**Background**

Builders of model wings, helicopters, cars and boats need a digital hobby servo that fits where a normal one is too tall. It turns an output shaft to a commanded angle and holds it there against a pushrod. We make radio-control components on our own lines and with our own tooling, so special parts are acceptable where they earn their place. This is a premium product: performance comes before cost, but cost still counts.

**Goals**

- Stall torque 0.67 N m and speed 500°/s at 7.4 V.
- A lasting torque of 0.22 N m.
- At least 60° of commanded travel each way, with mechanical end stops beyond it.
- Carry a pushrod pull of about 9 kgf (88 N) across the shaft.
- Draw no more than 1.5 A at stall on 7.4 V, since several servos share one pack.
- Let an owner reach the gears with a screwdriver and no soldering.

**Constraints**

- Yearly volume: 20,000.
- At most 35 mm tall including the arm and its screw, and at most 21 mm below the mounting face.
- The body drops through a panel cut-out of 38 x 20.5 mm, lead first.
- Mounting screws with rubber grommets stand on 43 x 10 mm, in holes of 4.5 mm.
- The output axis lies on the long centre line, 9.4 mm from the middle of the mounting pattern.
- Existing arms must fit: standard 25-tooth spline, 5.96 mm across.
- Three-wire lead with a keyed plug, for 0.64 mm square pins at 2.54 mm pitch.
- Mass at most 40 g.
- Splashes of water, dust and vibration are normal.

The designer's answer:

**What the rod does to the shaft**

At 0.67 N m, a rod pull of about 88 N means an arm of about 7.6 mm. I put the horn's middle holes at 7.55 mm, where stall gives 0.67 / 0.00755 = 89 N. This pull acts above the case, so it tips the shaft as well as pushing it. It sizes the bearings.

Speed sets the gearing. 500°/s is 83 rpm. A small coreless motor runs free at 17,000 rpm, and I allow 13% of that for drag in the train. That leaves 14,800 rpm, so the ratio must be near 177:1. A winding that only reaches 14,800 rpm when free would leave nothing for drag. This one has 13% fewer turns of the same wire, which keeps the stall torque and raises the stall current from 1.2 to 1.38 A.

**Fitting a motor under the gears**

Height is the scarce dimension. The motor stands upright at one end, with the position sensor under the output at the other. A deck separates them from the gears, and the board lies flat below. The stack is a 1 mm floor, the board's top at 2.4, a 10 mm motor up to 12.4, a 1.1 mm deck and a gear room up to 22.4. The horn screw ends at 31.6 mm.

Laying the 15 mm motor on its side would allow a longer one. It would also raise the stack by 5 mm, to 36.6 mm against a limit of 35, and need a right-angle mesh.

**Four meshes on two pins**

The end wall's outer face stands 8.55 mm from the output axis. A 34-tooth output wheel at module 0.4 reaches 7.06 mm and already needs a scoop that leaves about 1.3 mm of wall, and 0.6 mm above the seam. With a 12-tooth pinion that mesh gives 2.83:1.

The other 62.5:1 could come from two meshes of 7.9:1. A 10-tooth pinion would then need a 79-tooth wheel, 23.7 mm across at module 0.3, which is wider than the cut-out. Three meshes fit: 9:44, 10:38 and 11:37. The total is 177:1.

Giving each gear its own pin in one line would take 9.2 + 7.2 + 7.2 + 6.6 = 30.2 mm. The motor axis would land 20.8 mm from the middle, outside the cut-out. So the first and third gears share a centre pin, and the second runs on an end pin above the motor pinion. A moulded post carries that end pin, and the second wheel is a bell that covers the post.

**Torque from motor to horn**

The motor gives 5.7 mN m at 1.38 A. With an assumed 68% for the greased train, 5.7 x 177 x 0.68 = 0.69 N m, only just above the target.

Tooth load grows toward the output, and the materials follow it:

- **First wheel:** 5.7 mN m / 1.125 mm = 5 N. With about 28 MPa in its roots, against a yield strength near 65 MPa, acetal carries that, runs quietly and adds little inertia.
- **Second wheel:** about 18 N, in phosphor bronze.
- **Third wheel:** about 54 N, in hardened 42CrMo4.
- **Output wheel:** 0.67 / (0.0068 x cos 20°) = 105 N, or about 113 N at the pinion with friction. It is stainless steel 420 with induction-hardened teeth.

Acetal would fail at the output. 99 N of tangential load over 2.8 x 0.4 mm is 88 MPa before the tooth's form factor, which more than doubles it.

The first pinion is 42CrMo4, and the second and third are case-hardened 16MnCr5. Flank stress at stall is estimated at up to 1,700 MPa in the hardened meshes, and must be proved by test.

**Two ball bearings, 11.4 mm apart**

One 6 x 10 x 2.5 bearing sits in the deck and one in the tower. The rod pulls 7.35 mm above the middle of the upper one. When rod and teeth push the same way, the upper bearing takes 89 x 18.75 / 11.4 + 105 x 6.6 / 11.4 = 207 N. When they oppose, the lower one takes 101 N.

At 207 / (6 x 2.5) = 14 MPa, plain bronze bushes would survive. At a friction of 0.15 and a 3 mm radius, though, the 207 + 13 = 220 N on the two would cost about 0.1 N m, a seventh of the torque. Collars on the shaft stand between the inner rings with 0.05 mm of end play.

**Stopping at 90°**

A headed pin in the output gear meets two curved ribs in the top case, 90° each way. At stall the force is 0.67 / 0.0049 = 137 N. Running into a stop at speed adds the rotor's momentum, and that blow must still be worked out for pin, ribs and teeth. The pin's head shares its level with the third wheel, so the stops also keep the two apart.

**Keeping water out of a split case**

The case is three mouldings in PA6-GF30. Each joint has a 0.7 mm O-ring squeezed to 0.52 mm, or 26%, inside the line of the screws. A tongue presses the upper ring into a groove, and the lower one lies round a lip. Another ring seals the shaft above its bearing, and a nitrile grommet grips the lead.

Four 1.6 x 20 screws pass through the top and middle cases and bite about 4 mm into the bottom cover. Two moulded dowels, each gripped by three flats, locate the top case.

**Making 20,000 a year**

This volume pays for moulds for the case, horn, first wheel, coupler and grommet. The middle case is cored from both sides, meeting at the deck. Each case's bearing and pin seats lie in one mould half, so their positions do not depend on how the halves close.

Apart from the motor pinion, the metal gears are turned and hobbed. The second and third wheels have broached star-shaped holes that grip only the flanks of their pinions, so pressing does not close the bores. The motor pinion is cut from drawn brass pinion wire. The stop pin is headed from wire. Label, sticker and foam pad are die-cut.

Motor, sensor, fuse, ball bearings, O-rings, screws and plug are bought; the motor is wound to order.

**Wires that never turn**

The sensor stays fixed under the deck, and an acetal coupler turns its shaft. Motor and sensor pins are soldered straight into a four-layer board. The only cable is the flat three-wire lead, about 44 mm from case to plug. A distant receiver needs an extension.

If the motor bridge shorts, the pack could set the thin lead alight. So a 2 A slow fuse sits on the board, just behind the red wire's pad. It carries the stall current, while a short through even half an ohm draws 7.4 / 0.5 = 15 A and opens it in a fraction of a second. It is soldered in, since a blown fuse means a failed board. Shorted samples must prove that it clears.

**Building it from the deck outward**

The deck bush, both gear pins and the lower bearing go into the middle case. Motor, sensor and board follow from below, then the lower ring, the grommet on its lead and the bottom cover. From above come the first gear, the second, the output gear and the third, each greased. The top case goes on with its bushes, rings and bearing, then the screws, label and horn.

For service the horn comes off first, because it covers two of the case screws. The four screws then free the top case, and the electronics stay soldered in the middle case. The same screws also free the bottom cover, so it must be held in place to keep its ring seated.

**Check against the brief**

- **Stall torque 0.67 N m:** 0.69 calculated; to be tested, as it rests on the assumed efficiency.
- **Speed 500°/s:** to be tested. 17,000 / 177 = 96 rpm, or 576°/s, before drag in the train, and the drag may reach 0.75 mN m at the motor, 13% of its stall torque, before the speed falls below 500°/s. A winding for 14,800 rpm would give 502°/s before drag, and 0.02 mN m would already use up the difference.
- **Lasting torque 0.22 N m:** to be tested for motor heat. The winding gives off about 1.05 W at that torque, 15% more than one for 14,800 rpm would.
- **Travel 60° each way:** met, stops at 90°. Their strength against a blow at speed must still be worked out.
- **Rod pull 88 N:** to be tested, as the upper bearing sees 207 N against a static rating of 218 N.
- **Stall current 1.5 A:** to be tested. 1.38 A for the motor and 0.01 A for the controller make 1.39 A.
- **Gears reachable without soldering:** met. The horn screw and four case screws free the top case, and no wire runs to it.
- **Height 35 mm, 21 mm below the mounting face:** met, 31.6 and 18.8 mm.
- **Cut-out 38 x 20.5 mm:** met. The body is 35.9 x 19.5 mm, and 37.5 mm long over the lead's rubber boot. To give the lead room, it goes in tilted, lead end first: at 15° it needs 35.9 / cos 15° = 37.2 mm.
- **Mounting, axis, spline and plug:** met, with 4.5 mm holes on 43 x 10 mm, the axis at 9.4 mm, 25 teeth at 5.96 mm, and a keyed plug for 0.64 mm pins at 2.54 mm.
- **Mass 40 g:** met. The design mass is 32 g; my tally of the pieces gives 35 g, so samples must be weighed.
- **Splash, dust and vibration:** to be tested.
- **Cost:** not costed. Moulds and pieces must be priced before release.

These weak spots stay open:

- A freshly charged pack at 8.4 V would raise the upper bearing's load to 207 x 8.4 / 7.4 = 235 N, above its rating. So the controller reads the supply and holds the motor's mean voltage to 7.4 V, and the bearing relies on that limit. A stall at 8.4 V has to prove it.
- Teeth and pins leave about 1° of play at the horn, by estimate. It needs measuring on the first samples.
- Moulded bearing seats are held to -0.05/+0.045 mm, as close as moulding will go here. A few trains will run tight, and a final running test must find them.
- The second and third pinions' bores are sized before hardening, so the first lot needs gauging.
- There is no brake. Without supply, the servo does not hold its position. Whether any model needs that is still to be asked of the buyer.

design.py (build123d, millimetres) builds the pieces and their assembly, and ends with product, the parts list, where each made piece names the folder of its shop programs. Its other words: bodies: what moves as one, the first standing still; joins: how the copies of a body hold; joints: a tree, each at 0 in the pose drawn; stops: copies that meet at the end of a range; couples: gears, screws, belts and cables; cables: drawn only; order: each copy with the way it comes from, and how far; show: about six seconds of the product at work; stands: false if it is held, hung or bolted down; mounted: what a wall, door or bench holds; yearly: how many are made in a year; spec: the ratings, loads, sizes and flows of such a product; drives: what moves each axis; tools: tool points with their payload; tolerances: datums, sizes and fits that matter, by piece. Part 1 of 2:

FILE: design.py
"""Low-profile digital servo: coreless motor, four spur meshes, 25-tooth output spline and round horn."""
import functools
import math
from collections import namedtuple

from build123d import *


# Case. Its three mouldings share the product's origin, under the middle of the floor.
CASE_L, CASE_W, CASE_H, CASE_R = 35.9, 19.5, 24.9, 3.3
LOW_SEAM, TOP_SEAM, SHOULDER_Z = 6.4, 18.8, 23.3
DRAFT, DEEP_DRAFT = 1, 0.5
BAND_Z, COVER_TAPER = 5, 2  # the bottom cover leans in below a straight band
WALL, GEAR_SIDE_WALL, FLOOR, CEILING_Z = 1.5, 1.7, 1, 22.4  # beside the gears the side walls leave a rim outside the seal's groove
ROOM_CORNER, ROOM_R, ROOT_R = 4.7, 1.5, 0.4  # the sealed room's corners pass inside the screws
EDGE_R, RIM_R, BLEND_R, LEAD_IN = 0.15, 0.2, 0.25, 0.3
# Both case seals are face seals: the four screws squeeze them by 26%, and their glands leave them room sideways
SEAL_CORD, GLAND_W, GLAND_H, LIP_PLAY = 0.7, 0.9, 0.52, 0.05
TONGUE_H, GROOVE_LAP, GROOVE_WALL = 1.85, 0.2, 0.6  # a tongue presses the upper ring into a groove
LIP_H, LIP_T, LIP_NOTCH = 1.2, 0.8, 5  # the lower ring lies round a lip
GLAND_IN, GLAND_OUT = -LIP_PLAY, GLAND_W - LIP_PLAY  # outward from the room's outline
TONGUE_Z = TOP_SEAM + TONGUE_H
DOWEL_X, DOWEL_Y, DOWEL_D, DOWEL_L, DOWEL_BOSS_D = 3.6, 6.7, 1.6, 3, 3.2  # two dowels locate the top case without play
DOWEL_HOLE, DOWEL_CRUSH = 1.8, 0.02  # each hole is wide, and has three flats that centre its dowel
DOWEL_Z = TONGUE_Z - GROOVE_LAP
ROOF_X, ROOF_R, ROOF_EDGE, ROOF_T = (-13.5, 2.2), (1.6, 5), 0.9, 1.2
LABEL_X, LABEL_L, LABEL_W, LABEL_R, LABEL_T, LABEL_PLAY, LABEL_SUNK = -6.7, 10.5, 15.7, 0.2, 0.2, 0.15, 0.05
STICKER_L, STICKER_W, STICKER_T = 18, 7, 0.1  # carries the bus identity code
TAB_SPAN, TAB_T, TAB_R = 48, 2.5, 1
MOUNT_PITCH, MOUNT_D, MOUNT_SLOT = (43, 10), 4.5, 2.5  # for servo mounting grommets
RIB_SPAN, RIB_W, RIB_H = 42.6, 1.9, 0.7
SCREW_PITCH, SCREW_Z = (31.6, 15.2), 22.25
SCREW_RECESS = (3.8, 3.5)  # the recesses open to the corners, and are wider at the motor's end
SCREW_D, SCREW_HEAD, SCREW_CLEAR, SCREW_PILOT = 1.6, 2.7, 1.8, 1.35
CASE_SCREW_L, MOTOR_SCREW_L, POT_SCREW_L, TAPPING_PITCH = 20, 3, 4, 0.64
SMALL_HEAD, SMALL_HEAD_HIGH = 2.8, 0.8  # JCIS 10-70 pan head, type 3
TOWER_D = 12
TOWER_Z, NOSE_D, NOSE_Z, SHAFT_HOLE = 25.8, 8.6, 26.2, 6.3
DECK_Z, DECK_T, PIN_DECK_T = 13.5, 1.1, 1.7  # the deck is thicker between the motor and the lower bearing
UNDER_DECK = DECK_Z - DECK_T
# Each case's seats, dowel faces, gland and seam face are formed by one half of its mould, whose steel is tuned to 0.02. The moulded seats' limits
BEARING_SEAT_BAND, BUSH_SEAT_BAND, POST_HOLE_BAND, SEAT_POSITION = (-0.05, 0.045), (-0.05, 0.02), (-0.03, 0.035), 0.11
FLOAT = 0.2  # left round all other moulded faces

# Gear train, 177:1. Each pinion is shifted outward as far as its wheel is inward. The acetal and the bronze wheel have stout teeth of 25 degrees
# At stall: acetal roots 5 N and 28 MPa, bronze flanks 18 N and 780 MPa, hardened steel flanks 54 and 113 N and 1700 MPa at most (960 at the lasting torque).
Gear = namedtuple("Gear", "module teeth shift angle", defaults=[20])
MOTOR_PINION, FIRST_WHEEL = Gear(0.25, 9, 0.15, 25), Gear(0.25, 44, -0.15, 25)
FIRST_PINION, SECOND_WHEEL = Gear(0.3, 10, 0.15, 25), Gear(0.3, 38, -0.15, 25)
SECOND_PINION, THIRD_WHEEL = Gear(0.3, 11, 0.4), Gear(0.3, 37, -0.4)
THIRD_PINION, OUTPUT_WHEEL = Gear(0.4, 12, 0.35), Gear(0.4, 34, -0.35)
BACKLASH, PLASTIC_BACKLASH, PLASTIC_ROOT_R = 0.015, 0.04, 0.07  # taken off each gear's teeth; the moulded teeth have round roots
GATE_X, GATE_WELL_D, GATE_WELL_H = 3.5, 2, 0.5  # a well under the first wheel keeps its gate's vestige off the deck
# A pinion's turned-down teeth are 0.015 thicker than the gaps of the wheel's broached hole. Tips and roots are clear, so nothing squeezes the bore.
STUB_GRIP, STUB_CLEAR, STUB_CORNER_R, STUB_LEAD_IN = 0.015, 0.1, 0.1, 0.2
STUB_ROOT_CLEAR = {SECOND_PINION: 0.05, THIRD_PINION: 0.2}  # the bronze wheel yields to its pinion's root fillets; the hardened one stays outside them
SPLINE_TEETH, SPLINE_D, SPLINE_ROOT_D, SPLINE_LAND = 25, 5.96, 5.38, 0.06  # standard 25T servo spline, a V serration with tooth and gap alike


def pitch_r(gear):
    return gear.module * gear.teeth / 2


def tip_r(gear):
    return pitch_r(gear) + gear.module * (1 + gear.shift)


def root_r(gear):
    return pitch_r(gear) - gear.module * (1.25 - gear.shift)


OUTPUT_X = 9.4
CENTRE_X = OUTPUT_X - pitch_r(OUTPUT_WHEEL) - pitch_r(THIRD_PINION)
END_X = CENTRE_X - pitch_r(THIRD_WHEEL) - pitch_r(SECOND_PINION)
MOTOR_X = CENTRE_X - pitch_r(FIRST_WHEEL) - pitch_r(MOTOR_PINION)

# Levels of the four meshes, from the deck up. Each gear can float along its axis without meeting its neighbour
GEAR_GAP, THRUST_GAP, BUSH_FLANGE_T = 0.25, 0.05, 0.15
FIRST_FACE, SECOND_FACE, OUTPUT_FACE, THIRD_FACE = 1.6, 1.6, 2.8, 1.7
FIRST_Z = DECK_Z + BUSH_FLANGE_T + THRUST_GAP
SECOND_Z = FIRST_Z + FIRST_FACE + GEAR_GAP
THIRD_PINION_Z = SECOND_Z + SECOND_FACE + GEAR_GAP + THRUST_GAP
GEARS_TOP = CEILING_Z - BUSH_FLANGE_T - THRUST_GAP
END_BUSH_Z = CEILING_Z + FLOAT  # sunk in the ceiling, clear of the third wheel's teeth
THIRD_Z = GEARS_TOP - THIRD_FACE
OUTPUT_Z = THIRD_Z - GEAR_GAP - OUTPUT_FACE
FIRST_PINION_L = THIRD_PINION_Z - THRUST_GAP - FIRST_Z
THIRD_PINION_L = GEARS_TOP - THIRD_PINION_Z
BELL_D, BELL_STEP_D, BELL_STEP_H, BELL_BORE, BELL_WEB = 7.2, 8, 0.6, 5.4, 1.3  # the second wheel covers the post
BELL_H = THIRD_Z - THRUST_GAP - GEAR_GAP - SECOND_Z
SECOND_PINION_Z = SECOND_Z + BELL_H - BELL_WEB
SECOND_PINION_L = END_BUSH_Z - BUSH_FLANGE_T - THRUST_GAP - SECOND_PINION_Z
MOTOR_PINION_Z, MOTOR_PINION_L = FIRST_Z - FLOAT, FIRST_FACE + 2 * FLOAT

# Gear pins and their seats. Both pins are pressed into the middle case, and slip into the top case's bushes
PIN_BORE, PIN_D, BORE_LEAD_IN = 1.5, 1.47, 0.15  # the running fit leaves room for the quench, the blackening and the pin's bow under load
PIN_BUSH_BORE = PIN_D + 0.01
BUSH_D, BUSH_L, BUSH_FLANGE_D, BUSH_SEAT, BUSH_LEAD_IN = 2.6, 1.2, 3.6, 2.58, 0.2
DECK_BUSH_L, DECK_BUSH_BORE, DECK_BUSH_FLANGE_D = DECK_T - THRUST_GAP, PIN_D - 0.02, 4
CENTRE_PIN_Z, CENTRE_PIN_TOP = DECK_Z - DECK_BUSH_L, CEILING_Z + BUSH_L - THRUST_GAP
END_PIN_Z, END_PIN_TOP = 16.4, END_BUSH_Z + BUSH_L - THRUST_GAP
PIN_BOSS_D, POST_D, POST_FOOT_D, POST_HOLE = 4.4, 4.8, 6.2, PIN_D - 0.015
POST_Z = SECOND_PINION_Z - THRUST_GAP
PINION_ROOM_D, PINION_ROOM_Z = 3.2, MOTOR_PINION_Z + MOTOR_PINION_L + GEAR_GAP

# Output shaft. Its two bearings stand 11.4 apart, one in the deck and one in the tower, with the shaft's collars between them
# A stall with the rod pulling the worst way puts 207 N on the upper and 101 N on the lower one; each has a static rating of 218 N.
BEARING_BORE, BEARING_D, BEARING_W = 6, 10, 2.5  # MR106
UPPER_BEARING_Z, LOWER_BEARING_Z = CEILING_Z, DECK_Z - BEARING_W
JOURNAL_D, COLLAR_D, END_PLAY = 5.99, 6.6, 0.05
SEAT_D, SEAT_LEDGE, SEAT_RELIEF = 9.95, 0.6, 0.12
SEAT_WALL, SEAT_RIB, END_RIB, LOW_DECK_X = 1.1, 1, 4, 5.4
UNDER_LOW_DECK = LOWER_BEARING_Z - DECK_T
SHAFT_CORD, SHAFT_GLAND_D, SHAFT_GLAND_H = 0.6, 6.95, 0.85
SHAFT_FOOT, SHAFT_TOP, HOLLOW_D, HOLLOW_Z = 11.1, 29.1, 2.9, 20.5  # drilled hollow above the coupler, to save weight
NECK_D, NECK_Z, NECK_W = 4.6, 25.85, 0.8  # the rotary broach runs out in the neck, which holds one and a half times its chips
SPLINE_Z, SPLINE_LEAD_IN = NECK_Z + NECK_W, 0.35
# The coupler has a flat outside and inside, so that shaft, coupler and sensor go together one way only
SOCKET_D, SOCKET_FLAT, SOCKET_R, SOCKET_H = 4.2, 1.5, 1.1, 2.4
COUPLER_PLAY, COUPLER_CRUSH, COUPLER_FUNNEL = 0.05, 0.04, 0.4
COUPLER_RIB_R, COUPLER_RIB_ANGLE, COUPLER_RIB_Y = 0.25, 135, 0.7  # ribs outside and inside take up all play
STOP_R, STOP_SHANK_D, STOP_SHANK_L, STOP_HOLE, STOP_HEAD_D, TRAVEL = 4.9, 1.62, 2.2, 1.6, 2.6, 90
STOP_PIN_Z = OUTPUT_Z + OUTPUT_FACE
STOP_HEAD_H = GEARS_TOP - STOP_PIN_Z
STOP_POST_R, STOP_POST_X, STOP_POST_T = 5.1, (-3.7, -0.5), 1.5  # inner radius, ends from the shaft's axis, thickness

# Horn
HORN_D, HORN_T, HORN_Z, HORN_POSE = 21, 2.1, 31, -3
HORN_HOLE, HORN_ARM, HORN_STEP = 1.65, 7.55, 3.5
DISH_D, DISH_H, RING_D, RING_H, WELL_D, WELL_Z = 9.2, 0.3, 6.9, 0.45, 5.8, 29.9
HORN_RIBS, HORN_RIB_W = 8, 0.45
HORN_HUB_D, HORN_HUB_Z = 8.6, 26.5
HORN_GRIP, HORN_ROOT_CLEAR, HORN_LEAD_IN = 0.04, 0.04, 0.5  # the socket is a push fit on the spline's flanks
HORN_SCREW_HEAD, HORN_SCREW_HIGH = 5.3, 1.7
HORN_SCREW_D, HORN_SCREW_PITCH, HORN_SCREW_L, HORN_SCREW_CLEAR = 2.6, 0.45, 6, 2.8  # M2.6
TAP_DEPTH, TAP_DRILL, TAP_DRILL_DEPTH, DRILL_POINT = 5.9, 2.15, 6.9, 140

# Motor, sensor and board
MOTOR_D, MOTOR_L, MOTOR_NOSE_D, MOTOR_NOSE_H, MOTOR_PLAY = 15, 10, 3.5, 0.6, 0.15
MOTOR_SHAFT_D, MOTOR_SHAFT_L, MOTOR_PINION_BORE = 1, 3, 0.95
MOTOR_SCREW_Y, MOTOR_TAP, MOTOR_PIN_Y, MOTOR_PIN_D, MOTOR_PIN_HOLE = 4.75, 2.5, 3, 0.7, 1
COIL_D, COIL_T, COIL_L = 13.2, 0.5, 7.6
POT_W, POT_R, POT_H, POT_PILOT_D, POT_PILOT_H, POT_SHAFT_D, POT_FLAT = 9, 1.5, 4.3, 4.2, 0.8, 2.4, 0.7
POT_EAR_Y, POT_EAR_W, POT_EAR_T, POT_BOSS_W = 6.1, 2.8, 0.4, 3.4
POT_PIN_X, POT_PIN_PITCH, POT_PIN_W, POT_PIN_T, POT_PIN_HOLE = 2.3, 2, 0.5, 0.3, 0.85  # three stiff pins go straight into the board
POT_Z = UNDER_LOW_DECK - FLOAT - POT_H
BOARD_T, BOARD_GAP, BOARD_NOTCH_X, BOARD_NOTCH_W = 0.8, 0.35, 13.6, 7.2
BOARD_TOP = UNDER_DECK - MOTOR_L
BOARD_Z = BOARD_TOP - BOARD_T
PINS_Z, PEG_Z = BOARD_Z - 0.25, BOARD_Z - 0.4  # the legs' pegs find the board before the pins of motor and sensor do
LEG_X, LEG_Y, LEG_D, PEG_D, PEG_NOTCH = 13, 5.5, 1.6, 0.9, 1
PAD_X, PAD_L, PAD_W, PAD_R, PAD_T = 8.3, 10, 9.5, 1, 0.9  # foam, squeezed by a third
FUSE_X, FUSE_L, FUSE_W, FUSE_T = 9, 3.2, 1.6, 0.6  # size 1206, behind the red wire's pad

# Lead
WIRE_D, LEAD_Z = 1.2, 2.2
WIRE_GRIP_D, LEAD_WEB = 1.05, 0.4  # the grommet's bores squeeze the wires by 12%
LEAD_PAD_X, LEAD_PAD_PITCH = 12, 1.7
NOTCH_W, GROMMET_W, GROMMET_FOOT, GROMMET_OUT, GROMMET_IN = 5.4, 6.8, 0.4, 1.6, 0.7
GROMMET_SQUEEZE, GROMMET_PRESS = 0.18, 0.4  # in the notch, and under the middle case's lip: 15 to 25% in all
LEAD_WAY = [((23.5, -0.7, 1.6), (1, 0, 0)), ((29, -0.3, 1.3), (1, -0.1, -0.1)), ((36, -1.3, 0.7), (1, -0.2, 0)),
            ((43, -2, 0.7), (1, 0, 0)), ((52, -1, 0.7), (1, 0.15, 0))]
PLUG_X = 62
PLUG_L, PLUG_W, PLUG_T, PLUG_PITCH = 14, 7.9, 2.7, 2.54  # J-type servo plug

UP = (Align.CENTER, Align.CENTER, Align.MIN)
DOWN = (Align.CENTER, Align.CENTER, Align.MAX)


def level(z, x=0):
    return Plane(origin=(x, 0, z))


def hanging(sketch, top, bottom, draft):
    """A sketch that is symmetric about X, extruded down from top to bottom, narrowing by its draft."""
    with BuildPart() as prism:
        extrude(sketch, amount=top - bottom, taper=draft)
    return Location((0, 0, top), (180, 0, 0)) * prism.part


def polar(r, degrees):
    return r * math.cos(math.radians(degrees)), r * math.sin(math.radians(degrees))


def top_edges(part):
    return part.faces().sort_by(Axis.Z)[-1].outer_wire().edges()


def pocket(sketch, mouth, floor, taper):
    """The room that a core leaves: it narrows from its mouth to its floor, and is rounded there."""
    with BuildPart() as core:
        extrude(sketch, amount=abs(floor - mouth))
        draft(core.faces().sort_by(Axis.Z)[1:-1], Plane.XY, taper)
        fillet(top_edges(core), ROOT_R)
    return Location((0, 0, mouth), (180 * (floor < mouth), 0, 0)) * core.part


def half_tooth(gear, r, thinner=BACKLASH):
    """Half of the angle that an involute tooth spans at radius r."""
    alpha = math.radians(gear.angle)
    there = math.acos(min(1, pitch_r(gear) * math.cos(alpha) / r))
    at_pitch = (math.pi / 2 + 2 * gear.shift * math.tan(alpha) - thinner / gear.module) / gear.teeth
    return math.degrees(at_pitch + math.tan(alpha) - alpha - math.tan(there) + there)


def toothed(gear, z=0, tip=None, root=None, thinner=BACKLASH, flat_lands=False):
    """A gear's outline at height z, with one tooth on +x. A broach has flat lands at its tips and roots."""
    tip, root, step = tip or tip_r(gear), root or root_r(gear), 360 / gear.teeth
    foot = max(root, pitch_r(gear) * math.cos(math.radians(gear.angle)))
    flank = [(r, half_tooth(gear, r, thinner)) for r in (foot, (2 * foot + tip) / 3, tip)]
    with BuildLine() as tooth:
        for side in (-1, 1):
            ThreePointArc(*[polar(r, side * a) for r, a in flank])
            if foot > root:
                Line(polar(root, side * flank[0][1]), polar(foot, side * flank[0][1]))
        for r, start, end in ((tip, -flank[2][1], flank[2][1]), (root, flank[0][1], step - flank[0][1])):
            if flat_lands:
                Line(polar(r, start), polar(r, end))
            else:
                CenterArc((0, 0), r, start, end - start)
    with BuildSketch(level(z)) as outline:
        make_face([e.rotate(Axis.Z, k * step) for k in range(gear.teeth) for e in tooth.edges()])
    return outline.sketch


def corners_at(sketch, r):
    return [v for v in sketch.vertices() if abs(math.hypot(v.X, v.Y) - r) < 1e-4]


def stub_hole(pinion):
    """The star-shaped hole that grips the flanks of a pinion's turned-down teeth."""
    outer = pitch_r(pinion) + STUB_CLEAR
    with BuildSketch() as star:
        add(toothed(pinion, 0, outer, root_r(pinion) + STUB_ROOT_CLEAR[pinion], BACKLASH + STUB_GRIP, flat_lands=True))
        fillet(corners_at(star, outer), STUB_CORNER_R)
    return star.sketch


def star_mouth(pinion):
    """Diameter at which the chamfer of that hole meets the wheel's face."""
    return 2 * pitch_r(pinion)


def first_wheel_outline():
    with BuildSketch() as outline:
        add(toothed(FIRST_WHEEL, thinner=PLASTIC_BACKLASH))
        fillet(corners_at(outline, root_r(FIRST_WHEEL)), PLASTIC_ROOT_R)
    return outline.sketch


def serration(inner=SPLINE_ROOT_D / 2, thinner=0):
    """Corners of the output spline, counter-clockwise from the tooth on +x. Its gaps end at radius inner."""
    tip, root, step = SPLINE_D / 2, SPLINE_ROOT_D / 2, 360 / SPLINE_TEETH
    at_tip, at_root = math.degrees(SPLINE_LAND / 2 / tip), step / 2 - math.degrees(SPLINE_LAND / 2 / root)
    flank = [(r, at_tip + (at_root - at_tip) * (tip - r) / (tip - root) - math.degrees(thinner / 2 / r)) for r in (inner, tip)]
    return [polar(r, k * step + side * a) for k in range(SPLINE_TEETH) for side in (-1, 1) for r, a in flank[::-side]]


def flatted(d, flat, z=0, corner=0):
    """A circle with one flat, which faces +x at that distance from its centre."""
    with BuildSketch(level(z)) as outline:
        Circle(d / 2)
        with Locations((flat, 0)):
            Rectangle(d, d, align=(Align.MIN, Align.CENTER), mode=Mode.SUBTRACT)
        if corner:
            fillet([v for v in outline.vertices() if abs(v.X - flat) < 1e-4], corner)
    return outline.sketch


def socket_outline(grow=0, z=0):
    return flatted(SOCKET_D + 2 * grow, SOCKET_FLAT + grow, z, SOCKET_R + grow)


def bore(d, x, mouth, floor, y=0, lead_in=LEAD_IN):
    """The room of an upright hole from height mouth to height floor, with a chamfer at its mouth."""
    way = math.copysign(1, floor - mouth)
    with BuildPart() as room:
        with BuildSketch(Plane.XZ):
            Polygon((0, mouth), (d / 2 + lead_in, mouth), (d / 2, mouth + way * lead_in), (d / 2, floor), (0, floor), align=None)
        revolve(axis=Axis.Z)
    return Pos(x, y) * room.part


def drilled(d, mouth, end):
    """The room of a blind hole on the axis, with the drill's point beyond its end."""
    point = math.copysign(d / 2 / math.tan(math.radians(DRILL_POINT / 2)), end - mouth)
    with BuildPart() as room:
        with BuildSketch(Plane.XZ):
            Polygon((0, mouth), (d / 2, mouth), (d / 2, end), (0, end + point), align=None)
        revolve(axis=Axis.Z)
    return room.part


def room_outline(z=0, grow=0, side_wall=WALL):
    """The sealed room in plan, grown all round."""
    with BuildSketch(level(z)) as outline:
        Rectangle(CASE_L - 2 * (WALL - grow), CASE_W - 2 * (side_wall - grow))
        chamfer(outline.vertices(), ROOM_CORNER + WALL - side_wall + 2 * grow * math.tan(math.pi / 8) / math.sqrt(2))
        fillet(outline.vertices(), ROOM_R + grow)
    return outline.sketch


def gear_room_outline(z=0, grow=0):
    return room_outline(z, grow, GEAR_SIDE_WALL)


def case_outline(z=0):
    with BuildSketch(level(z)) as outline:
        RectangleRounded(CASE_L, CASE_W, CASE_R)
    return outline.sketch


def roof_outline(z, inset=0):
    with BuildSketch(level(z)) as outline:
        with Locations((sum(ROOF_X) / 2, 0)):
            Rectangle(ROOF_X[1] - ROOF_X[0] - 2 * inset, CASE_W - 2 * inset)
        fillet(outline.vertices().group_by(Axis.X)[-1], ROOF_R[1] - inset)
        fillet(outline.vertices().group_by(Axis.X)[0], ROOF_R[0])
    return outline.sketch


def gland(outline, mouth, floor):
    """The ring-shaped room of a case seal, with a chamfer at its outer rim."""
    with BuildPart() as cut:
        extrude(outline(mouth, GLAND_OUT), amount=floor - mouth)
        loft([outline(mouth, GLAND_OUT + EDGE_R), outline(mouth + math.copysign(2 * EDGE_R, floor - mouth), GLAND_OUT)])
        extrude(outline(mouth, GLAND_IN), amount=floor - mouth, mode=Mode.SUBTRACT)
    return cut.part


def bearing_seat(mouth, way):
    """The room of a ball bearing. Its outer ring stops on a ledge, and the floor is relieved for the inner one."""
    r, ledge = SEAT_D / 2, mouth + way * BEARING_W
    with BuildPart() as room:
        with BuildSketch(Plane.XZ):
            Polygon((0, mouth), (r + LEAD_IN / 2, mouth), (r, mouth + way * LEAD_IN), (r, ledge), (r - SEAT_LEDGE, ledge),
                    (r - SEAT_LEDGE - SEAT_RELIEF, ledge + way * SEAT_RELIEF), (0, ledge + way * SEAT_RELIEF), align=None)
        revolve(axis=Axis.Z)
    return Pos(OUTPUT_X, 0) * room.part


def stop_posts():
    """Two curved ribs, tied to the side walls. Each ends in a seat that the stop pin's head fills at the end of the travel."""
    back, front = STOP_POST_X
    with BuildSketch(level(THIRD_Z, OUTPUT_X)) as posts:
        Circle(STOP_POST_R + STOP_POST_T)
        with Locations((back, 0)):
            Rectangle(front - back, CASE_W, align=(Align.MIN, Align.CENTER), mode=Mode.INTERSECT)
        with Locations((front, 0)):
            Rectangle(STOP_POST_T, CASE_W, align=(Align.MAX, Align.CENTER))
        Circle(STOP_POST_R, mode=Mode.SUBTRACT)
        with Locations(polar(STOP_R, TRAVEL), polar(STOP_R, -TRAVEL)):
            Circle(STOP_HEAD_D / 2, mode=Mode.SUBTRACT)
    return posts.sketch


def foot_blend(prism, z, width):
    """The hollow blend round a prism where it rises from height z. It runs out at the rounded sides, which leave that width flat."""
    with BuildPart() as blend:
        with Locations((0, 0, z)):
            Box(2 * TAB_SPAN, 2 * CASE_W, RIM_R, align=DOWN)
        add(prism)
        fillet(blend.faces().filter_by_position(Axis.Z, z - 0.01, z + 0.01).filter_by(Plane.XY)[0].inner_wires()[0].edges(), RIM_R)
        with Locations((0, 0, z)):
            Box(TAB_SPAN, width, RIM_R, align=UP, mode=Mode.INTERSECT)
    return blend.part


def screw_recesses():
    """What the four recesses take from the shoulder's corners. Their rims and their open ends are rounded."""
    with BuildPart() as between:
        with BuildSketch(level(SCREW_Z)):
            RectangleRounded(CASE_L - 2 * BLEND_R, CASE_W - 2 * BLEND_R, CASE_R - BLEND_R)
            for end, recess in zip((-1, 1), SCREW_RECESS):
                with Locations(*[(end * SCREW_PITCH[0] / 2, side * SCREW_PITCH[1] / 2) for side in (-1, 1)]):
                    Circle(recess / 2 + BLEND_R, mode=Mode.SUBTRACT)
            offset(amount=BLEND_R)
        extrude(amount=SHOULDER_Z - SCREW_Z, taper=DRAFT)
        fillet(top_edges(between), RIM_R)
    with BuildPart() as recesses:
        with Locations((0, 0, SCREW_Z)):
            Box(TAB_SPAN, 2 * CASE_W, SHOULDER_Z - SCREW_Z, align=UP)
        add(between.part, mode=Mode.SUBTRACT)
    return recesses.part


@functools.cache
def top_case_outside():
    with BuildPart() as tabs:
        with BuildSketch(level(TOP_SEAM)):
            RectangleRounded(TAB_SPAN, CASE_W, TAB_R)
        extrude(amount=TAB_T, taper=DRAFT)
        with BuildSketch(level(TOP_SEAM)):
            with GridLocations(*MOUNT_PITCH, 2, 2):
                Circle(MOUNT_D / 2)
            with GridLocations(TAB_SPAN, MOUNT_PITCH[1], 2, 2):
                Rectangle(MOUNT_D, MOUNT_SLOT)
        extrude(amount=TAB_T, mode=Mode.SUBTRACT)
        fillet([e for e in tabs.edges() if e.length > TAB_T - 0.1 and e.geom_type == GeomType.LINE and abs(e.tangent_at(0).Z) > 0.9
                and abs(abs(abs(e.center().Y) - MOUNT_PITCH[1] / 2) - MOUNT_SLOT / 2) < 0.01], BLEND_R)
        fillet(top_edges(tabs), EDGE_R)
    with BuildPart() as ribs:
        with BuildSketch(level(TOP_SEAM + TAB_T)):
            RectangleRounded(RIB_SPAN, RIB_W, 0.4)
        extrude(amount=RIB_H, taper=3)
        fillet(top_edges(ribs), EDGE_R)
    with BuildPart() as shoulder:
        extrude(case_outline(TOP_SEAM), amount=SHOULDER_Z - TOP_SEAM, taper=DRAFT)
        fillet(top_edges(shoulder), RIM_R)
        add(foot_blend(shoulder.part, TOP_SEAM + TAB_T, CASE_W - 2 * RIM_R))
        add(screw_recesses(), mode=Mode.SUBTRACT)
    with BuildPart() as roof:
        extrude(roof_outline(TOP_SEAM), amount=CASE_H - TOP_SEAM, taper=DRAFT)
        fillet(top_edges(roof), ROOF_EDGE)
        add(foot_blend(roof.part, SHOULDER_Z, CASE_W - 2 * (RIM_R + 0.1)))
    with BuildPart() as tower:
        with BuildSketch(level(SHOULDER_Z, OUTPUT_X)):
            Circle(TOWER_D / 2)
        extrude(amount=TOWER_Z - SHOULDER_Z, taper=DRAFT)
        fillet(top_edges(tower), 0.4)
        with BuildSketch(level(TOWER_Z, OUTPUT_X)):
            Circle(NOSE_D / 2)
        extrude(amount=NOSE_Z - TOWER_Z, taper=20)
        add(foot_blend(tower.part, SHOULDER_Z, CASE_W))
    with BuildPart() as case:
        add([shoulder.part, roof.part, tabs.part, ribs.part, tower.part])
        with Locations((LABEL_X, 0, CASE_H)):
            Box(LABEL_L + 2 * LABEL_PLAY, LABEL_W + 2 * LABEL_PLAY, LABEL_T + LABEL_SUNK, align=DOWN, mode=Mode.SUBTRACT)
    return case.part


@functools.cache
def top_case_room():
    """All that the core forms inside the top case: the gear room, the seal's groove and the seats."""
    seat_top = UPPER_BEARING_Z + BEARING_W
    with BuildPart() as hollow:  # under the roof
        with BuildSketch(level(CEILING_Z)):
            add(roof_outline(0, ROOF_T + 0.15))
            add(gear_room_outline(grow=GLAND_IN - GROOVE_WALL - ROOT_R - 0.1), mode=Mode.INTERSECT)  # inside the room's rounded edge, so the core draws
            with Locations((CENTRE_X, 0), (END_X, 0)):  # bosses for the pin bushes
                Circle(PIN_BOSS_D / 2, mode=Mode.SUBTRACT)
        extrude(amount=CASE_H - ROOF_T - CEILING_Z)
    with BuildPart() as room:
        add(pocket(gear_room_outline(grow=GLAND_IN - GROOVE_WALL), DOWEL_Z, CEILING_Z, DRAFT))
        extrude(gear_room_outline(TOP_SEAM, GLAND_IN), amount=DOWEL_Z - TOP_SEAM)
        extrude(stop_posts(), amount=CEILING_Z - THIRD_Z, mode=Mode.SUBTRACT)
        with Locations((DOWEL_X, -DOWEL_Y, DOWEL_Z), (DOWEL_X, DOWEL_Y, DOWEL_Z)):  # the dowels' roots
            Cone(DOWEL_D / 2 + ROOT_R, DOWEL_D / 2 + ROOT_R + 0.03, CEILING_Z - DOWEL_Z, align=UP, mode=Mode.SUBTRACT)
        add([hollow.part, gland(gear_room_outline, TOP_SEAM, TONGUE_Z + GLAND_H), bearing_seat(UPPER_BEARING_Z, 1),
             bore(SHAFT_GLAND_D, OUTPUT_X, seat_top + SEAT_RELIEF, seat_top + SHAFT_GLAND_H, lead_in=EDGE_R)])
        with Locations((END_X, 0, CEILING_Z)):
            Cylinder(PIN_BOSS_D / 2 + 0.1, END_BUSH_Z - CEILING_Z, align=UP)
        for x, z in ((CENTRE_X, CEILING_Z), (END_X, END_BUSH_Z)):
            add(bore(BUSH_SEAT, x, z, z + BUSH_L + THRUST_GAP, lead_in=BUSH_LEAD_IN))
    return room.part


@functools.cache
def make_top_case():
    with BuildPart() as dowel:
        Cylinder(DOWEL_D / 2, DOWEL_L, align=DOWN)
        chamfer(dowel.edges().sort_by(Axis.Z)[0], LEAD_IN)
    with BuildPart() as case:
        add(top_case_outside())
        add(top_case_room(), mode=Mode.SUBTRACT)
        with Locations((DOWEL_X, -DOWEL_Y, DOWEL_Z), (DOWEL_X, DOWEL_Y, DOWEL_Z)):
            add(dowel.part)
        with Locations((OUTPUT_X, 0, NOSE_Z)):
            Cylinder(SHAFT_HOLE / 2, NOSE_Z - CEILING_Z, align=DOWN, mode=Mode.SUBTRACT)
        with Locations((0, 0, SCREW_Z)):
            with GridLocations(*SCREW_PITCH, 2, 2):
                Cylinder(SCREW_CLEAR / 2, SCREW_Z - TOP_SEAM, align=DOWN, mode=Mode.SUBTRACT)
    return case.part


def seat_coring():
    """Pockets that leave the lower bearing's seat standing as a ring, tied to the walls by three ribs."""
    depth = BEARING_W + ROOT_R
    with BuildPart() as coring:
        add(pocket(gear_room_outline(), TONGUE_Z, LOWER_BEARING_Z, DEEP_DRAFT))
        with BuildSketch(level(LOWER_BEARING_Z, LOW_DECK_X)):
            Rectangle(CASE_L, CASE_W, align=(Align.MIN, Align.CENTER))
        extrude(amount=depth, taper=-DRAFT, mode=Mode.INTERSECT)
        with Locations((OUTPUT_X, 0, LOWER_BEARING_Z)):
            Cone(SEAT_D / 2 + SEAT_WALL, SEAT_D / 2 + SEAT_WALL - 0.05, depth, align=UP, mode=Mode.SUBTRACT)
        for rib in ((SEAT_RIB, CASE_W), (CASE_L, END_RIB)):
            with BuildSketch(level(LOWER_BEARING_Z, OUTPUT_X)):
                Rectangle(*rib)
            extrude(amount=depth, taper=DRAFT, mode=Mode.SUBTRACT)
    return coring.part


def dowel_hole(side):
    mouth, floor = DOWEL_Z - FLOAT, DOWEL_Z - DOWEL_L - 1
    with BuildPart() as room:
        with BuildSketch(level(floor)):
            Circle(DOWEL_HOLE / 2)
            RegularPolygon(DOWEL_D / 2 - DOWEL_CRUSH, 3, major_radius=False, rotation=side * 90, mode=Mode.INTERSECT)
        extrude(amount=mouth - floor)
        with Locations((0, 0, mouth)):
            Cone(DOWEL_D / 2 - EDGE_R, DOWEL_D / 2 + LEAD_IN, LEAD_IN + EDGE_R, align=DOWN)
    return Pos(DOWEL_X, side * DOWEL_Y) * room.part


def pinion_room():
    """Takes the motor's nose as a pilot, and reaches up into the post."""
    nose, top = MOTOR_NOSE_D / 2 + 0.02, UNDER_DECK + MOTOR_NOSE_H + FLOAT / 2
    with BuildPart() as room:
        add(bore(2 * nose, MOTOR_X, UNDER_DECK, top, lead_in=BUSH_LEAD_IN))
        with Locations((MOTOR_X, 0, top)):
            Cone(nose, PINION_ROOM_D / 2, PINION_ROOM_Z - top, align=UP)
    return room.part


@functools.cache
def make_middle_case():
    with BuildPart() as post:  # carries the end pin over the motor pinion, and is cut back for the first wheel
        with BuildSketch(level(DECK_Z, END_X)):
            Circle(POST_D / 2)
        extrude(amount=POST_Z - 0.3 - DECK_Z, taper=DRAFT)
        fillet(top_edges(post), 0.3)
        with BuildSketch(level(DECK_Z, END_X)):
            Circle(POST_FOOT_D / 2)
        extrude(amount=SECOND_Z - GEAR_GAP - DECK_Z, taper=DRAFT)
        with Locations((END_X, 0, POST_Z)):
            Cylinder(root_r(SECOND_PINION), 0.3, align=DOWN)
        with Locations((CENTRE_X, 0, DECK_Z)):
            Cone(tip_r(FIRST_WHEEL) + 0.15, tip_r(FIRST_WHEEL) + FLOAT, POST_Z - DECK_Z, align=UP, mode=Mode.SUBTRACT)
    with BuildPart() as low_deck:  # the deck steps down under the lower bearing
        with BuildSketch(level(UNDER_DECK - PIN_DECK_T + DECK_T)):
            add(room_outline())
            split(bisect_by=Plane.YZ.offset(MOTOR_X + MOTOR_D / 4))
        extrude(amount=PIN_DECK_T - DECK_T)
        with BuildSketch(level(UNDER_LOW_DECK)):
            add(room_outline())
            split(bisect_by=Plane.YZ.offset(LOW_DECK_X - DECK_T))
            with Locations((OUTPUT_X, 0)):
                Circle(SEAT_D / 2 + SEAT_WALL)
        extrude(amount=UNDER_DECK - UNDER_LOW_DECK)
    with BuildPart() as peg:
        Cylinder(PEG_D / 2, BOARD_TOP - PEG_Z, align=DOWN)
        chamfer(peg.edges().sort_by(Axis.Z)[0], LEAD_IN)
    with BuildPart() as case:
        add(hanging(case_outline(), TOP_SEAM, LOW_SEAM, DEEP_DRAFT))
        extrude(gear_room_outline(TOP_SEAM, GLAND_OUT - LIP_PLAY), amount=TONGUE_H)
        extrude(room_outline(LOW_SEAM, GLAND_IN), amount=-LIP_H)
        for end in (0, -1):  # lead-ins for the covers
            chamfer(case.faces().sort_by(Axis.Z)[end].edges(), EDGE_R)
        add(pocket(gear_room_outline(), TONGUE_Z, DECK_Z, DEEP_DRAFT), mode=Mode.SUBTRACT)
        with Locations((OUTPUT_X, 0, OUTPUT_Z - GEAR_GAP)):  # the end wall is scooped for the output gear
            Cone(tip_r(OUTPUT_WHEEL) + 0.13, tip_r(OUTPUT_WHEEL) + 0.16, TONGUE_Z - OUTPUT_Z + GEAR_GAP, align=UP, mode=Mode.SUBTRACT)
        add(pocket(room_outline(grow=GLAND_IN - LIP_T), LOW_SEAM - LIP_H, UNDER_DECK, DEEP_DRAFT), mode=Mode.SUBTRACT)
        add([post.part, low_deck.part])
        add([seat_coring(), bearing_seat(DECK_Z, -1)], mode=Mode.SUBTRACT)
        with Locations((MOTOR_X, 0, UNDER_DECK)):  # the side walls are scooped for the motor
            Cone(MOTOR_D / 2 + MOTOR_PLAY + 0.07, MOTOR_D / 2 + MOTOR_PLAY, UNDER_DECK - LOW_SEAM + LIP_H, align=DOWN, mode=Mode.SUBTRACT)
        with Locations((MOTOR_X, 0, LOW_SEAM - GLAND_H)):  # where that leaves the lip thin, it only backs the seal
            Box(LIP_NOTCH, CASE_W, LIP_H, align=DOWN, mode=Mode.SUBTRACT)
        for side in (-1, 1):
            with BuildSketch(level(DECK_Z)):  # bosses for the top case's dowels
                with Locations((DOWEL_X, side * DOWEL_Y)):
                    Circle(DOWEL_BOSS_D / 2)
                with Locations((DOWEL_X, side * (DOWEL_Y + 1))):
                    Rectangle(DOWEL_BOSS_D, 2)
            extrude(amount=DOWEL_Z - FLOAT - DECK_Z, taper=DEEP_DRAFT)
            add(dowel_hole(side), mode=Mode.SUBTRACT)
            with BuildSketch(mode=Mode.PRIVATE) as boss:  # screw bosses for the sensor
                with Locations((OUTPUT_X, side * (POT_W / 2 + 0.1 + POT_BOSS_W / 2))):
                    RectangleRounded(POT_BOSS_W, POT_BOSS_W, ROOT_R)
            add(hanging(boss.sketch, UNDER_LOW_DECK, POT_Z + POT_EAR_T, DEEP_DRAFT))
            with Locations((LEG_X, side * LEG_Y, BOARD_TOP)):  # legs that the board bears against, on ribs in the corners
                Cone(LEG_D / 2 - 0.05, LEG_D / 2, LOW_SEAM - LIP_H - BOARD_TOP, align=UP)
                add(peg.part)
            with BuildSketch(mode=Mode.PRIVATE) as rib:
                with Locations((LEG_X + 0.05, side * (LEG_Y + 0.05))):
                    SlotCenterToCenter(0.15, LEG_D + 0.15, rotation=side * 45)
            add(hanging(rib.sketch, UNDER_LOW_DECK, LOW_SEAM - LIP_H, DEEP_DRAFT))
        with BuildSketch(level(POT_Z + POT_EAR_T)):  # the lip is scooped for the sensor's ears
            with Locations((OUTPUT_X, 0)):
                SlotCenterToCenter(2 * POT_EAR_Y, POT_EAR_W + FLOAT, rotation=90)
        extrude(amount=-LIP_H, mode=Mode.SUBTRACT)
        for y in (-POT_EAR_Y, POT_EAR_Y):
            add(bore(SCREW_PILOT, OUTPUT_X, POT_Z + POT_EAR_T, POT_Z + POT_SCREW_L + 0.6, y, BUSH_LEAD_IN), mode=Mode.SUBTRACT)
        add([bore(POT_PILOT_D + 0.1, OUTPUT_X, UNDER_LOW_DECK, LOWER_BEARING_Z), pinion_room(),
             bore(BUSH_SEAT, CENTRE_X, DECK_Z, UNDER_DECK, lead_in=BUSH_LEAD_IN),
             bore(POST_HOLE, END_X, POST_Z, END_PIN_Z, lead_in=BORE_LEAD_IN)], mode=Mode.SUBTRACT)
        with Locations((MOTOR_X, -MOTOR_SCREW_Y, UNDER_DECK), (MOTOR_X, MOTOR_SCREW_Y, UNDER_DECK)):
            Cylinder(SCREW_CLEAR / 2, DECK_T, align=UP, mode=Mode.SUBTRACT)
        with Locations((0, 0, LOW_SEAM)):
            with GridLocations(*SCREW_PITCH, 2, 2):
                Cylinder(SCREW_CLEAR / 2, TOP_SEAM - LOW_SEAM, align=UP, mode=Mode.SUBTRACT)
    return case.part


def cover_outside():
    with BuildPart() as cover:
        extrude(case_outline(BAND_Z), amount=LOW_SEAM - BAND_Z)
        add(hanging(case_outline(), BAND_Z, 0, COVER_TAPER))
        fillet(cover.faces().sort_by(Axis.Z)[0].edges(), 0.25)
        Box(STICKER_L + 2 * LABEL_PLAY, STICKER_W + 2 * LABEL_PLAY, STICKER_T + LABEL_SUNK, align=UP, mode=Mode.SUBTRACT)
    return cover.part


@functools.cache
def make_bottom_cover():
    with BuildPart() as cover:
        add(cover_outside())
        add(pocket(room_outline(), LOW_SEAM - LIP_H, FLOOR, COVER_TAPER), mode=Mode.SUBTRACT)
        extrude(room_outline(LOW_SEAM), amount=-LIP_H, mode=Mode.SUBTRACT)
        add(gland(room_outline, LOW_SEAM, LOW_SEAM - GLAND_H), mode=Mode.SUBTRACT)
        with BuildSketch(mode=Mode.PRIVATE) as notch:  # for the grommet
            with Locations((CASE_L / 2, 0)):
                Rectangle(4 * WALL, NOTCH_W)
        add(hanging(notch.sketch, LOW_SEAM, FLOOR, DRAFT), mode=Mode.SUBTRACT)
        with Locations((0, 0, LOW_SEAM)):
            with GridLocations(*SCREW_PITCH, 2, 2):
                Cylinder(SCREW_PILOT / 2, LOW_SEAM - FLOOR, align=DOWN, mode=Mode.SUBTRACT)
                Cone(SCREW_PILOT / 2, SCREW_CLEAR / 2, 0.3, align=DOWN, mode=Mode.SUBTRACT)
    return cover.part


@functools.cache
def make_horn():
    """Its origin lies on the end of the shaft."""
    top, hub = HORN_Z - SHAFT_TOP, HORN_HUB_Z - SHAFT_TOP
    with BuildPart() as horn:
        with BuildSketch(level(top - HORN_T)):
            Circle(HORN_D / 2)
        extrude(amount=HORN_T, taper=DRAFT)
        fillet(top_edges(horn), 0.15)
        with Locations((0, 0, hub)):
            Cone(HORN_HUB_D / 2 - 0.1, HORN_HUB_D / 2, top - HORN_T - hub, align=UP)
        fillet([e for e in horn.edges().filter_by(GeomType.CIRCLE) if abs(e.radius - HORN_HUB_D / 2) < 0.01], ROOT_R)
        with Locations((0, 0, top - DISH_H)):
            Cylinder(DISH_D / 2, DISH_H, align=UP, mode=Mode.SUBTRACT)
            Cone(RING_D / 2 + 0.03, RING_D / 2, DISH_H + RING_H, align=UP)
        for k in range(HORN_RIBS):
            with BuildSketch(Plane.XZ.rotated((0, 0, 360 * k / HORN_RIBS))):
                Polygon((WELL_D / 2 + 0.1, top - DISH_H), (DISH_D / 2 + 0.1, top - DISH_H), (DISH_D / 2 + 0.1, top - DISH_H / 2),
                        (WELL_D / 2 + 0.1, top + RING_H - 0.02), align=None)
            extrude(amount=HORN_RIB_W / 2, both=True)
        with Locations((0, 0, WELL_Z - SHAFT_TOP)):
            Cone(WELL_D / 2 - 0.05, WELL_D / 2, HORN_Z + RING_H - WELL_Z, align=UP, mode=Mode.SUBTRACT)
        Hole(HORN_SCREW_CLEAR / 2)
        with PolarLocations(HORN_ARM, 4):
            with GridLocations(0, HORN_STEP, 1, 3):
                Hole(HORN_HOLE / 2)
        with BuildSketch():  # 25T socket
            Polygon(*serration(SPLINE_ROOT_D / 2 + HORN_ROOT_CLEAR, HORN_GRIP), align=None)
        extrude(amount=hub, mode=Mode.SUBTRACT)
        with Locations((0, 0, hub)):
            Cone(SPLINE_D / 2 + EDGE_R, SPLINE_ROOT_D / 2, HORN_LEAD_IN, align=UP, mode=Mode.SUBTRACT)
    return horn.part


def sheet(length, width, corner, thickness):
    with BuildPart() as cut:
        with BuildSketch():
            RectangleRounded(length, width, corner)
        extrude(amount=thickness)
    return cut.part


def make_label():
    return sheet(LABEL_L, LABEL_W, LABEL_R, LABEL_T)


def make_identity_sticker():
    return sheet(STICKER_L, STICKER_W, LABEL_R, STICKER_T)


def make_motor_pinion():
    with BuildPart() as pinion:
        extrude(toothed(MOTOR_PINION), amount=MOTOR_PINION_L)
        Hole(MOTOR_PINION_BORE / 2)
    return pinion.part


def pin_bore(bottom, top, d=PIN_BORE, lead_in=BORE_LEAD_IN):
    """The room of a bore right through a gear or bush, chamfered at both ends."""
    with BuildPart() as room:
        for mouth in (bottom, top):
            add(bore(d, 0, mouth, (bottom + top) / 2, lead_in=lead_in))
    return room.part


def stub_pinion(gear, length, stub):
    """A pinion whose teeth are turned down to the pitch circle from z = 0 to stub, where its wheel is pressed on."""
    with BuildPart() as pinion:
        extrude(toothed(gear), amount=length)
        with BuildSketch():
            Circle(tip_r(gear) + 1)
            Circle(pitch_r(gear), mode=Mode.SUBTRACT)
        extrude(amount=stub, mode=Mode.SUBTRACT)
        Cone(pitch_r(gear) - STUB_LEAD_IN, pitch_r(gear) - STUB_LEAD_IN + length, length, align=UP, mode=Mode.INTERSECT)
        add(pin_bore(0, length), mode=Mode.SUBTRACT)
    return pinion.part


@functools.cache
def make_first_pinion():
    with BuildPart() as pinion:
        extrude(toothed(FIRST_PINION), amount=FIRST_PINION_L)
        add(pin_bore(0, FIRST_PINION_L), mode=Mode.SUBTRACT)
    return pinion.part


def make_second_pinion():
    return stub_pinion(SECOND_PINION, SECOND_PINION_L, BELL_WEB)


def make_third_pinion():
    return stub_pinion(THIRD_PINION, THIRD_PINION_L, THIRD_FACE)


def gate_well():
    with BuildPart() as well:
        with Locations((GATE_X, 0, 0)):
            Cone(GATE_WELL_D / 2, GATE_WELL_D / 2 - EDGE_R, GATE_WELL_H, align=UP)
    return well.part


def make_first_wheel():
    with BuildPart() as wheel:
        extrude(first_wheel_outline(), amount=FIRST_FACE)
        extrude(toothed(FIRST_PINION), amount=FIRST_FACE, mode=Mode.SUBTRACT)  # moulded round its pinion's teeth
        add(gate_well(), mode=Mode.SUBTRACT)
    return wheel.part


def make_second_wheel():
    mouth = star_mouth(SECOND_PINION) / 2
    with BuildPart() as wheel:
        extrude(toothed(SECOND_WHEEL), amount=SECOND_FACE)
        Cylinder(BELL_STEP_D / 2, SECOND_FACE + BELL_STEP_H, align=UP)
        Cylinder(BELL_D / 2, BELL_H, align=UP)
        chamfer(top_edges(wheel), 0.3)
        Cylinder(BELL_BORE / 2, BELL_H - BELL_WEB, align=UP, mode=Mode.SUBTRACT)
        extrude(stub_hole(SECOND_PINION), amount=BELL_H, mode=Mode.SUBTRACT)
        with Locations((0, 0, BELL_H)):
            Cone(mouth - 1, mouth, 1, align=DOWN, mode=Mode.SUBTRACT)
    return wheel.part


def make_third_wheel():
    mouth = star_mouth(THIRD_PINION) / 2
    with BuildPart() as wheel:
        extrude(toothed(THIRD_WHEEL), amount=THIRD_FACE)
        extrude(stub_hole(THIRD_PINION), amount=THIRD_FACE, mode=Mode.SUBTRACT)
        Cone(mouth, mouth - 1, 1, align=UP, mode=Mode.SUBTRACT)
        with Locations((0, 0, THIRD_FACE)):
            Cone(mouth - 1, mouth, 1, align=DOWN, mode=Mode.SUBTRACT)
    return wheel.part

def make_output_gear():
    """Gear and shaft in one; its origin lies on the shaft's foot."""
    z = lambda height: height - SHAFT_FOOT
    with BuildPart() as spline:
        with BuildSketch(level(z(SPLINE_Z))):
            Polygon(*serration(), align=None)
        extrude(amount=SHAFT_TOP - SPLINE_Z)
        with Locations((0, 0, z(SHAFT_TOP))):  # lead-in for the horn and the broach
            Cone(SPLINE_D / 2 - SPLINE_LEAD_IN + 3, SPLINE_D / 2 - SPLINE_LEAD_IN, 3, align=DOWN, mode=Mode.INTERSECT)
    with BuildPart() as gear:
        Cylinder(JOURNAL_D / 2, z(NECK_Z), align=UP)
        chamfer(gear.edges().filter_by(GeomType.CIRCLE), BUSH_LEAD_IN)
        with Locations((0, 0, z(DECK_Z))):
            Cylinder(COLLAR_D / 2, UPPER_BEARING_Z - END_PLAY - DECK_Z, align=UP)
        extrude(toothed(OUTPUT_WHEEL, z(OUTPUT_Z)), amount=OUTPUT_FACE)
        Cylinder(NECK_D / 2, z(SPLINE_Z), align=UP)
        add(spline.part)
        extrude(socket_outline(), amount=SOCKET_H, mode=Mode.SUBTRACT)
        loft([socket_outline(BORE_LEAD_IN), socket_outline(0, BORE_LEAD_IN)], mode=Mode.SUBTRACT)
        add([drilled(HOLLOW_D, 0, z(HOLLOW_Z)), drilled(TAP_DRILL, z(SHAFT_TOP), z(SHAFT_TOP) - TAP_DRILL_DEPTH)], mode=Mode.SUBTRACT)
        with Locations((STOP_R, 0, z(OUTPUT_Z))):
            Cylinder(STOP_HOLE / 2, OUTPUT_FACE, align=UP, mode=Mode.SUBTRACT)
        with Locations((0, 0, z(SHAFT_TOP))):
            Cylinder(HORN_SCREW_D / 2, TAP_DEPTH, align=DOWN, mode=Mode.SUBTRACT)
    return gear.part


def make_coupler():
    """Its ribs are crushed in the gear's socket and on the sensor's shaft, so the sensor follows without play.
    The funnel at z = 0 turns the sensor's flat into line."""
    inside, proud = POT_SHAFT_D + 2 * COUPLER_PLAY, COUPLER_CRUSH - COUPLER_RIB_R
    outline = lambda grow, z=0: socket_outline(grow - COUPLER_PLAY, z)
    with BuildPart() as coupler:
        loft([outline(0), outline(-SOCKET_H * math.tan(math.radians(DEEP_DRAFT)), SOCKET_H)])
        extrude(flatted(inside, POT_FLAT), amount=SOCKET_H, mode=Mode.SUBTRACT)
        with BuildSketch():  # the ribs have no draft
            for side in (-1, 1):
                with Locations(polar(SOCKET_D / 2 + proud, side * COUPLER_RIB_ANGLE), (SOCKET_FLAT + proud, side * COUPLER_RIB_Y),
                               polar(POT_SHAFT_D / 2 - proud, side * COUPLER_RIB_ANGLE)):
                    Circle(COUPLER_RIB_R)
        extrude(amount=SOCKET_H)
        loft([flatted(inside + 2 * grow, POT_FLAT + grow, COUPLER_FUNNEL - grow) for grow in (COUPLER_FUNNEL, -EDGE_R)], mode=Mode.SUBTRACT)
        loft([outline(SOCKET_H / 2 - BUSH_LEAD_IN), outline(-BUSH_LEAD_IN, SOCKET_H)], mode=Mode.INTERSECT)  # lead-in for the socket
    return coupler.part


def pin(d, length):
    with BuildPart() as rod:
        Cylinder(d / 2, length, align=UP)
        chamfer(rod.edges().filter_by(GeomType.CIRCLE), BORE_LEAD_IN)
    return rod.part


def make_centre_pin():
    return pin(PIN_D, CENTRE_PIN_TOP - CENTRE_PIN_Z)


def make_end_pin():
    return pin(PIN_D, END_PIN_TOP - END_PIN_Z)


def make_stop_pin():
    """Its head stands on z = 0, and its knurled shank is driven into the output gear."""
    with BuildPart() as stop:
        Cylinder(STOP_SHANK_D / 2, STOP_SHANK_L, align=DOWN)
        chamfer(stop.edges().sort_by(Axis.Z)[0], LEAD_IN)
        Cylinder(STOP_HEAD_D / 2, STOP_HEAD_H, align=UP)
        chamfer(top_edges(stop), EDGE_R)
    return stop.part


def bush(length, flange, hole, lead_in):
    """Its shank is knurled; the flange stands on z = 0 and takes a gear's end thrust."""
    with BuildPart() as piece:
        Cylinder(BUSH_D / 2, length, align=DOWN)
        chamfer(piece.edges().sort_by(Axis.Z)[0], BORE_LEAD_IN)
        Cylinder(flange / 2, BUSH_FLANGE_T, align=UP)
        add(bore(hole, 0, BUSH_FLANGE_T, -length, lead_in=lead_in), mode=Mode.SUBTRACT)
    return piece.part


def make_pin_bush():
    return bush(BUSH_L, BUSH_FLANGE_D, PIN_BUSH_BORE, BUSH_LEAD_IN)


def make_deck_bush():
    return bush(DECK_BUSH_L, DECK_BUSH_FLANGE_D, DECK_BUSH_BORE, BORE_LEAD_IN)


def board_outline():
    with BuildSketch() as outline:
        add(room_outline(grow=-BOARD_GAP))
        with Locations((BOARD_NOTCH_X, 0)):
            RectangleRounded(CASE_W, BOARD_NOTCH_W, 1, align=(Align.MIN, Align.CENTER), mode=Mode.SUBTRACT)
        for side in (-1, 1):  # notches for the legs' pegs
            with Locations(Location((LEG_X, side * LEG_Y), side * 45)):
                SlotCenterPoint((1, 0), (0, 0), PEG_NOTCH, mode=Mode.SUBTRACT)
    return outline.sketch


def make_board():
    with BuildPart() as board:
        extrude(board_outline(), amount=BOARD_T)
        with Locations((MOTOR_X, -MOTOR_PIN_Y), (MOTOR_X, MOTOR_PIN_Y)):
            Hole(MOTOR_PIN_HOLE / 2)
        with Locations((POT_PIN_X, 0)):
            with GridLocations(0, POT_PIN_PITCH, 1, 3):
                Hole(POT_PIN_HOLE / 2)
    return board.part


def make_foam_pad():
    return sheet(PAD_L, PAD_W, PAD_R, PAD_T)


def lead_section():
    """The flat lead's way through the grommet."""
    with BuildSketch(Plane.YZ) as section:
        with Locations((0, LEAD_Z)):
            Rectangle(2 * WIRE_D, LEAD_WEB)
            with GridLocations(WIRE_D, 0, 3, 1):
                Circle(WIRE_GRIP_D / 2)
    return section.sketch


def make_grommet():
    """Drawn free, in the case's own frame. It is wedged in the cover's notch, pressed down by the middle case, and backs the seal ring."""
    inner, top, under_lip = CASE_L / 2 - WALL, LOW_SEAM + GROMMET_SQUEEZE, LOW_SEAM - LIP_H + GROMMET_PRESS
    with BuildPart() as grommet:
        with Locations((inner - GROMMET_IN, 0, FLOOR)):  # inner flange
            Box(GROMMET_IN, GROMMET_W, under_lip - FLOOR, align=(Align.MIN, Align.CENTER, Align.MIN))
        with BuildSketch(Plane.YZ.offset(CASE_L / 2 - 0.3)):  # outer flange and boot
            with Locations((0, (GROMMET_FOOT + LOW_SEAM) / 2)):
                RectangleRounded(GROMMET_W, LOW_SEAM - GROMMET_FOOT, 1)
        extrude(amount=GROMMET_OUT + 0.3, taper=10)
        add(make_bottom_cover(), mode=Mode.SUBTRACT)
        with Locations((inner - LIP_PLAY, 0, FLOOR - GROMMET_SQUEEZE)):  # waist
            Box(WALL + LIP_PLAY, NOTCH_W + 2 * GROMMET_SQUEEZE, top - FLOOR + GROMMET_SQUEEZE, align=(Align.MIN, Align.CENTER, Align.MIN))
        extrude(room_outline(LOW_SEAM - GLAND_H, GLAND_OUT), amount=top - LOW_SEAM + GLAND_H, mode=Mode.SUBTRACT)
        extrude(lead_section(), amount=CASE_L, mode=Mode.SUBTRACT)
    return grommet.part


# Bought parts
def winding(air=0):
    """The ironless cup that turns round the fixed magnet."""
    with BuildPart() as cup:
        with Locations((0, 0, 1.3 - MOTOR_L - air)):
            Cylinder(COIL_D / 2 + air, COIL_L + 2 * air, align=UP)
        with Locations((0, 0, 2 - MOTOR_L + air)):
            Cylinder(COIL_D / 2 - COIL_T - air, COIL_L, align=UP, mode=Mode.SUBTRACT)
    return cup.part


def make_motor_can():
    with BuildPart() as can:
        Cylinder(MOTOR_D / 2, MOTOR_L, align=DOWN)
        fillet(can.edges().filter_by(GeomType.CIRCLE), 0.4)
        Cylinder(MOTOR_NOSE_D / 2, MOTOR_NOSE_H, align=UP)
        chamfer(top_edges(can), 0.15)
        with Locations((0, 0, MOTOR_NOSE_H)):
            Hole(MOTOR_SHAFT_D / 2 + 0.02, MOTOR_L + 0.3)
        add(winding(0.15), mode=Mode.SUBTRACT)  # air gap between magnet and can
        with Locations((0, -MOTOR_SCREW_Y), (0, MOTOR_SCREW_Y)):
            Hole(SCREW_D / 2, MOTOR_TAP)
        with Locations((0, -MOTOR_PIN_Y, -MOTOR_L), (0, MOTOR_PIN_Y, -MOTOR_L)):
            Cylinder(MOTOR_PIN_D / 2, BOARD_TOP - PINS_Z, align=DOWN)
    return can.part


def make_motor_rotor():
    with BuildPart() as rotor:
        with Locations((0, 0, MOTOR_SHAFT_L)):
            Cylinder(MOTOR_SHAFT_D / 2, MOTOR_SHAFT_L + MOTOR_L - 0.35, align=DOWN)
        chamfer(top_edges(rotor), 0.1)
        add(winding())
    return rotor.part


def make_fuse():
    with BuildPart() as fuse:
        Box(FUSE_L, FUSE_W, FUSE_T, align=UP)
    return fuse.part


def make_potentiometer_body():
    pin_x, knee = POT_PIN_X - OUTPUT_X, 1
    with BuildPart() as body:
        with BuildSketch():
            RectangleRounded(POT_W, POT_W, POT_R)
        extrude(amount=POT_H)
        with BuildSketch():  # rear plate with two ears
            SlotCenterToCenter(2 * POT_EAR_Y, POT_EAR_W, rotation=90)
            with Locations((0, -POT_EAR_Y), (0, POT_EAR_Y)):
                Circle(SCREW_CLEAR / 2, mode=Mode.SUBTRACT)
        extrude(amount=POT_EAR_T)
        Cylinder(POT_PILOT_D / 2, POT_H + POT_PILOT_H, align=UP)
        chamfer(top_edges(body), 0.15)
        with Locations((pin_x - POT_PIN_T / 2, 0, knee)):  # three board pins
            with GridLocations(0, POT_PIN_PITCH, 1, 3):
                Box(POT_PIN_T, POT_PIN_W, POT_Z + knee - PINS_Z, align=(Align.MIN, Align.CENTER, Align.MAX))
                Box(-pin_x, 2 * POT_PIN_W, POT_PIN_T, align=(Align.MIN, Align.CENTER, Align.MAX))
        with Locations((0, 0, 1)):
            Cylinder(POT_SHAFT_D / 2 + 0.03, POT_H + POT_PILOT_H, align=UP, mode=Mode.SUBTRACT)
    return body.part


def make_potentiometer_shaft():
    """It can float further than the output shaft, and its shoulder is clear of the coupler, so no thrust reaches the track."""
    foot, flat_z, tip = 1 + FLOAT, SHAFT_FOOT - 2 * FLOAT - POT_Z, SHAFT_FOOT + SOCKET_H - 2 * FLOAT - POT_Z
    with BuildPart() as shaft:
        with Locations((0, 0, foot)):
            Cylinder(POT_SHAFT_D / 2, flat_z - foot, align=UP)
        extrude(flatted(POT_SHAFT_D, POT_FLAT, flat_z), amount=tip - flat_z)
        chamfer(top_edges(shaft), LEAD_IN)
    return shaft.part


def bearing_ring(outer):
    middle = (BEARING_BORE + BEARING_D) / 4
    inside, outside = (middle + 0.03, BEARING_D / 2) if outer else (BEARING_BORE / 2, middle - 0.03)
    with BuildPart() as ring:
        Cylinder(outside, BEARING_W, align=UP)
        Hole(inside)
        chamfer(ring.edges().filter_by(GeomType.CIRCLE).group_by(SortBy.RADIUS)[-1 if outer else 0], 0.1)
        for z in (0, BEARING_W - 0.1):  # the cage lies below the faces
            with BuildSketch(level(z)):
                Circle(middle + 0.3)
                Circle(middle - 0.3, mode=Mode.SUBTRACT)
            extrude(amount=0.1, mode=Mode.SUBTRACT)
    return ring.part


def make_upper_outer_ring():
    return bearing_ring(True)


def make_upper_inner_ring():
    return bearing_ring(False)
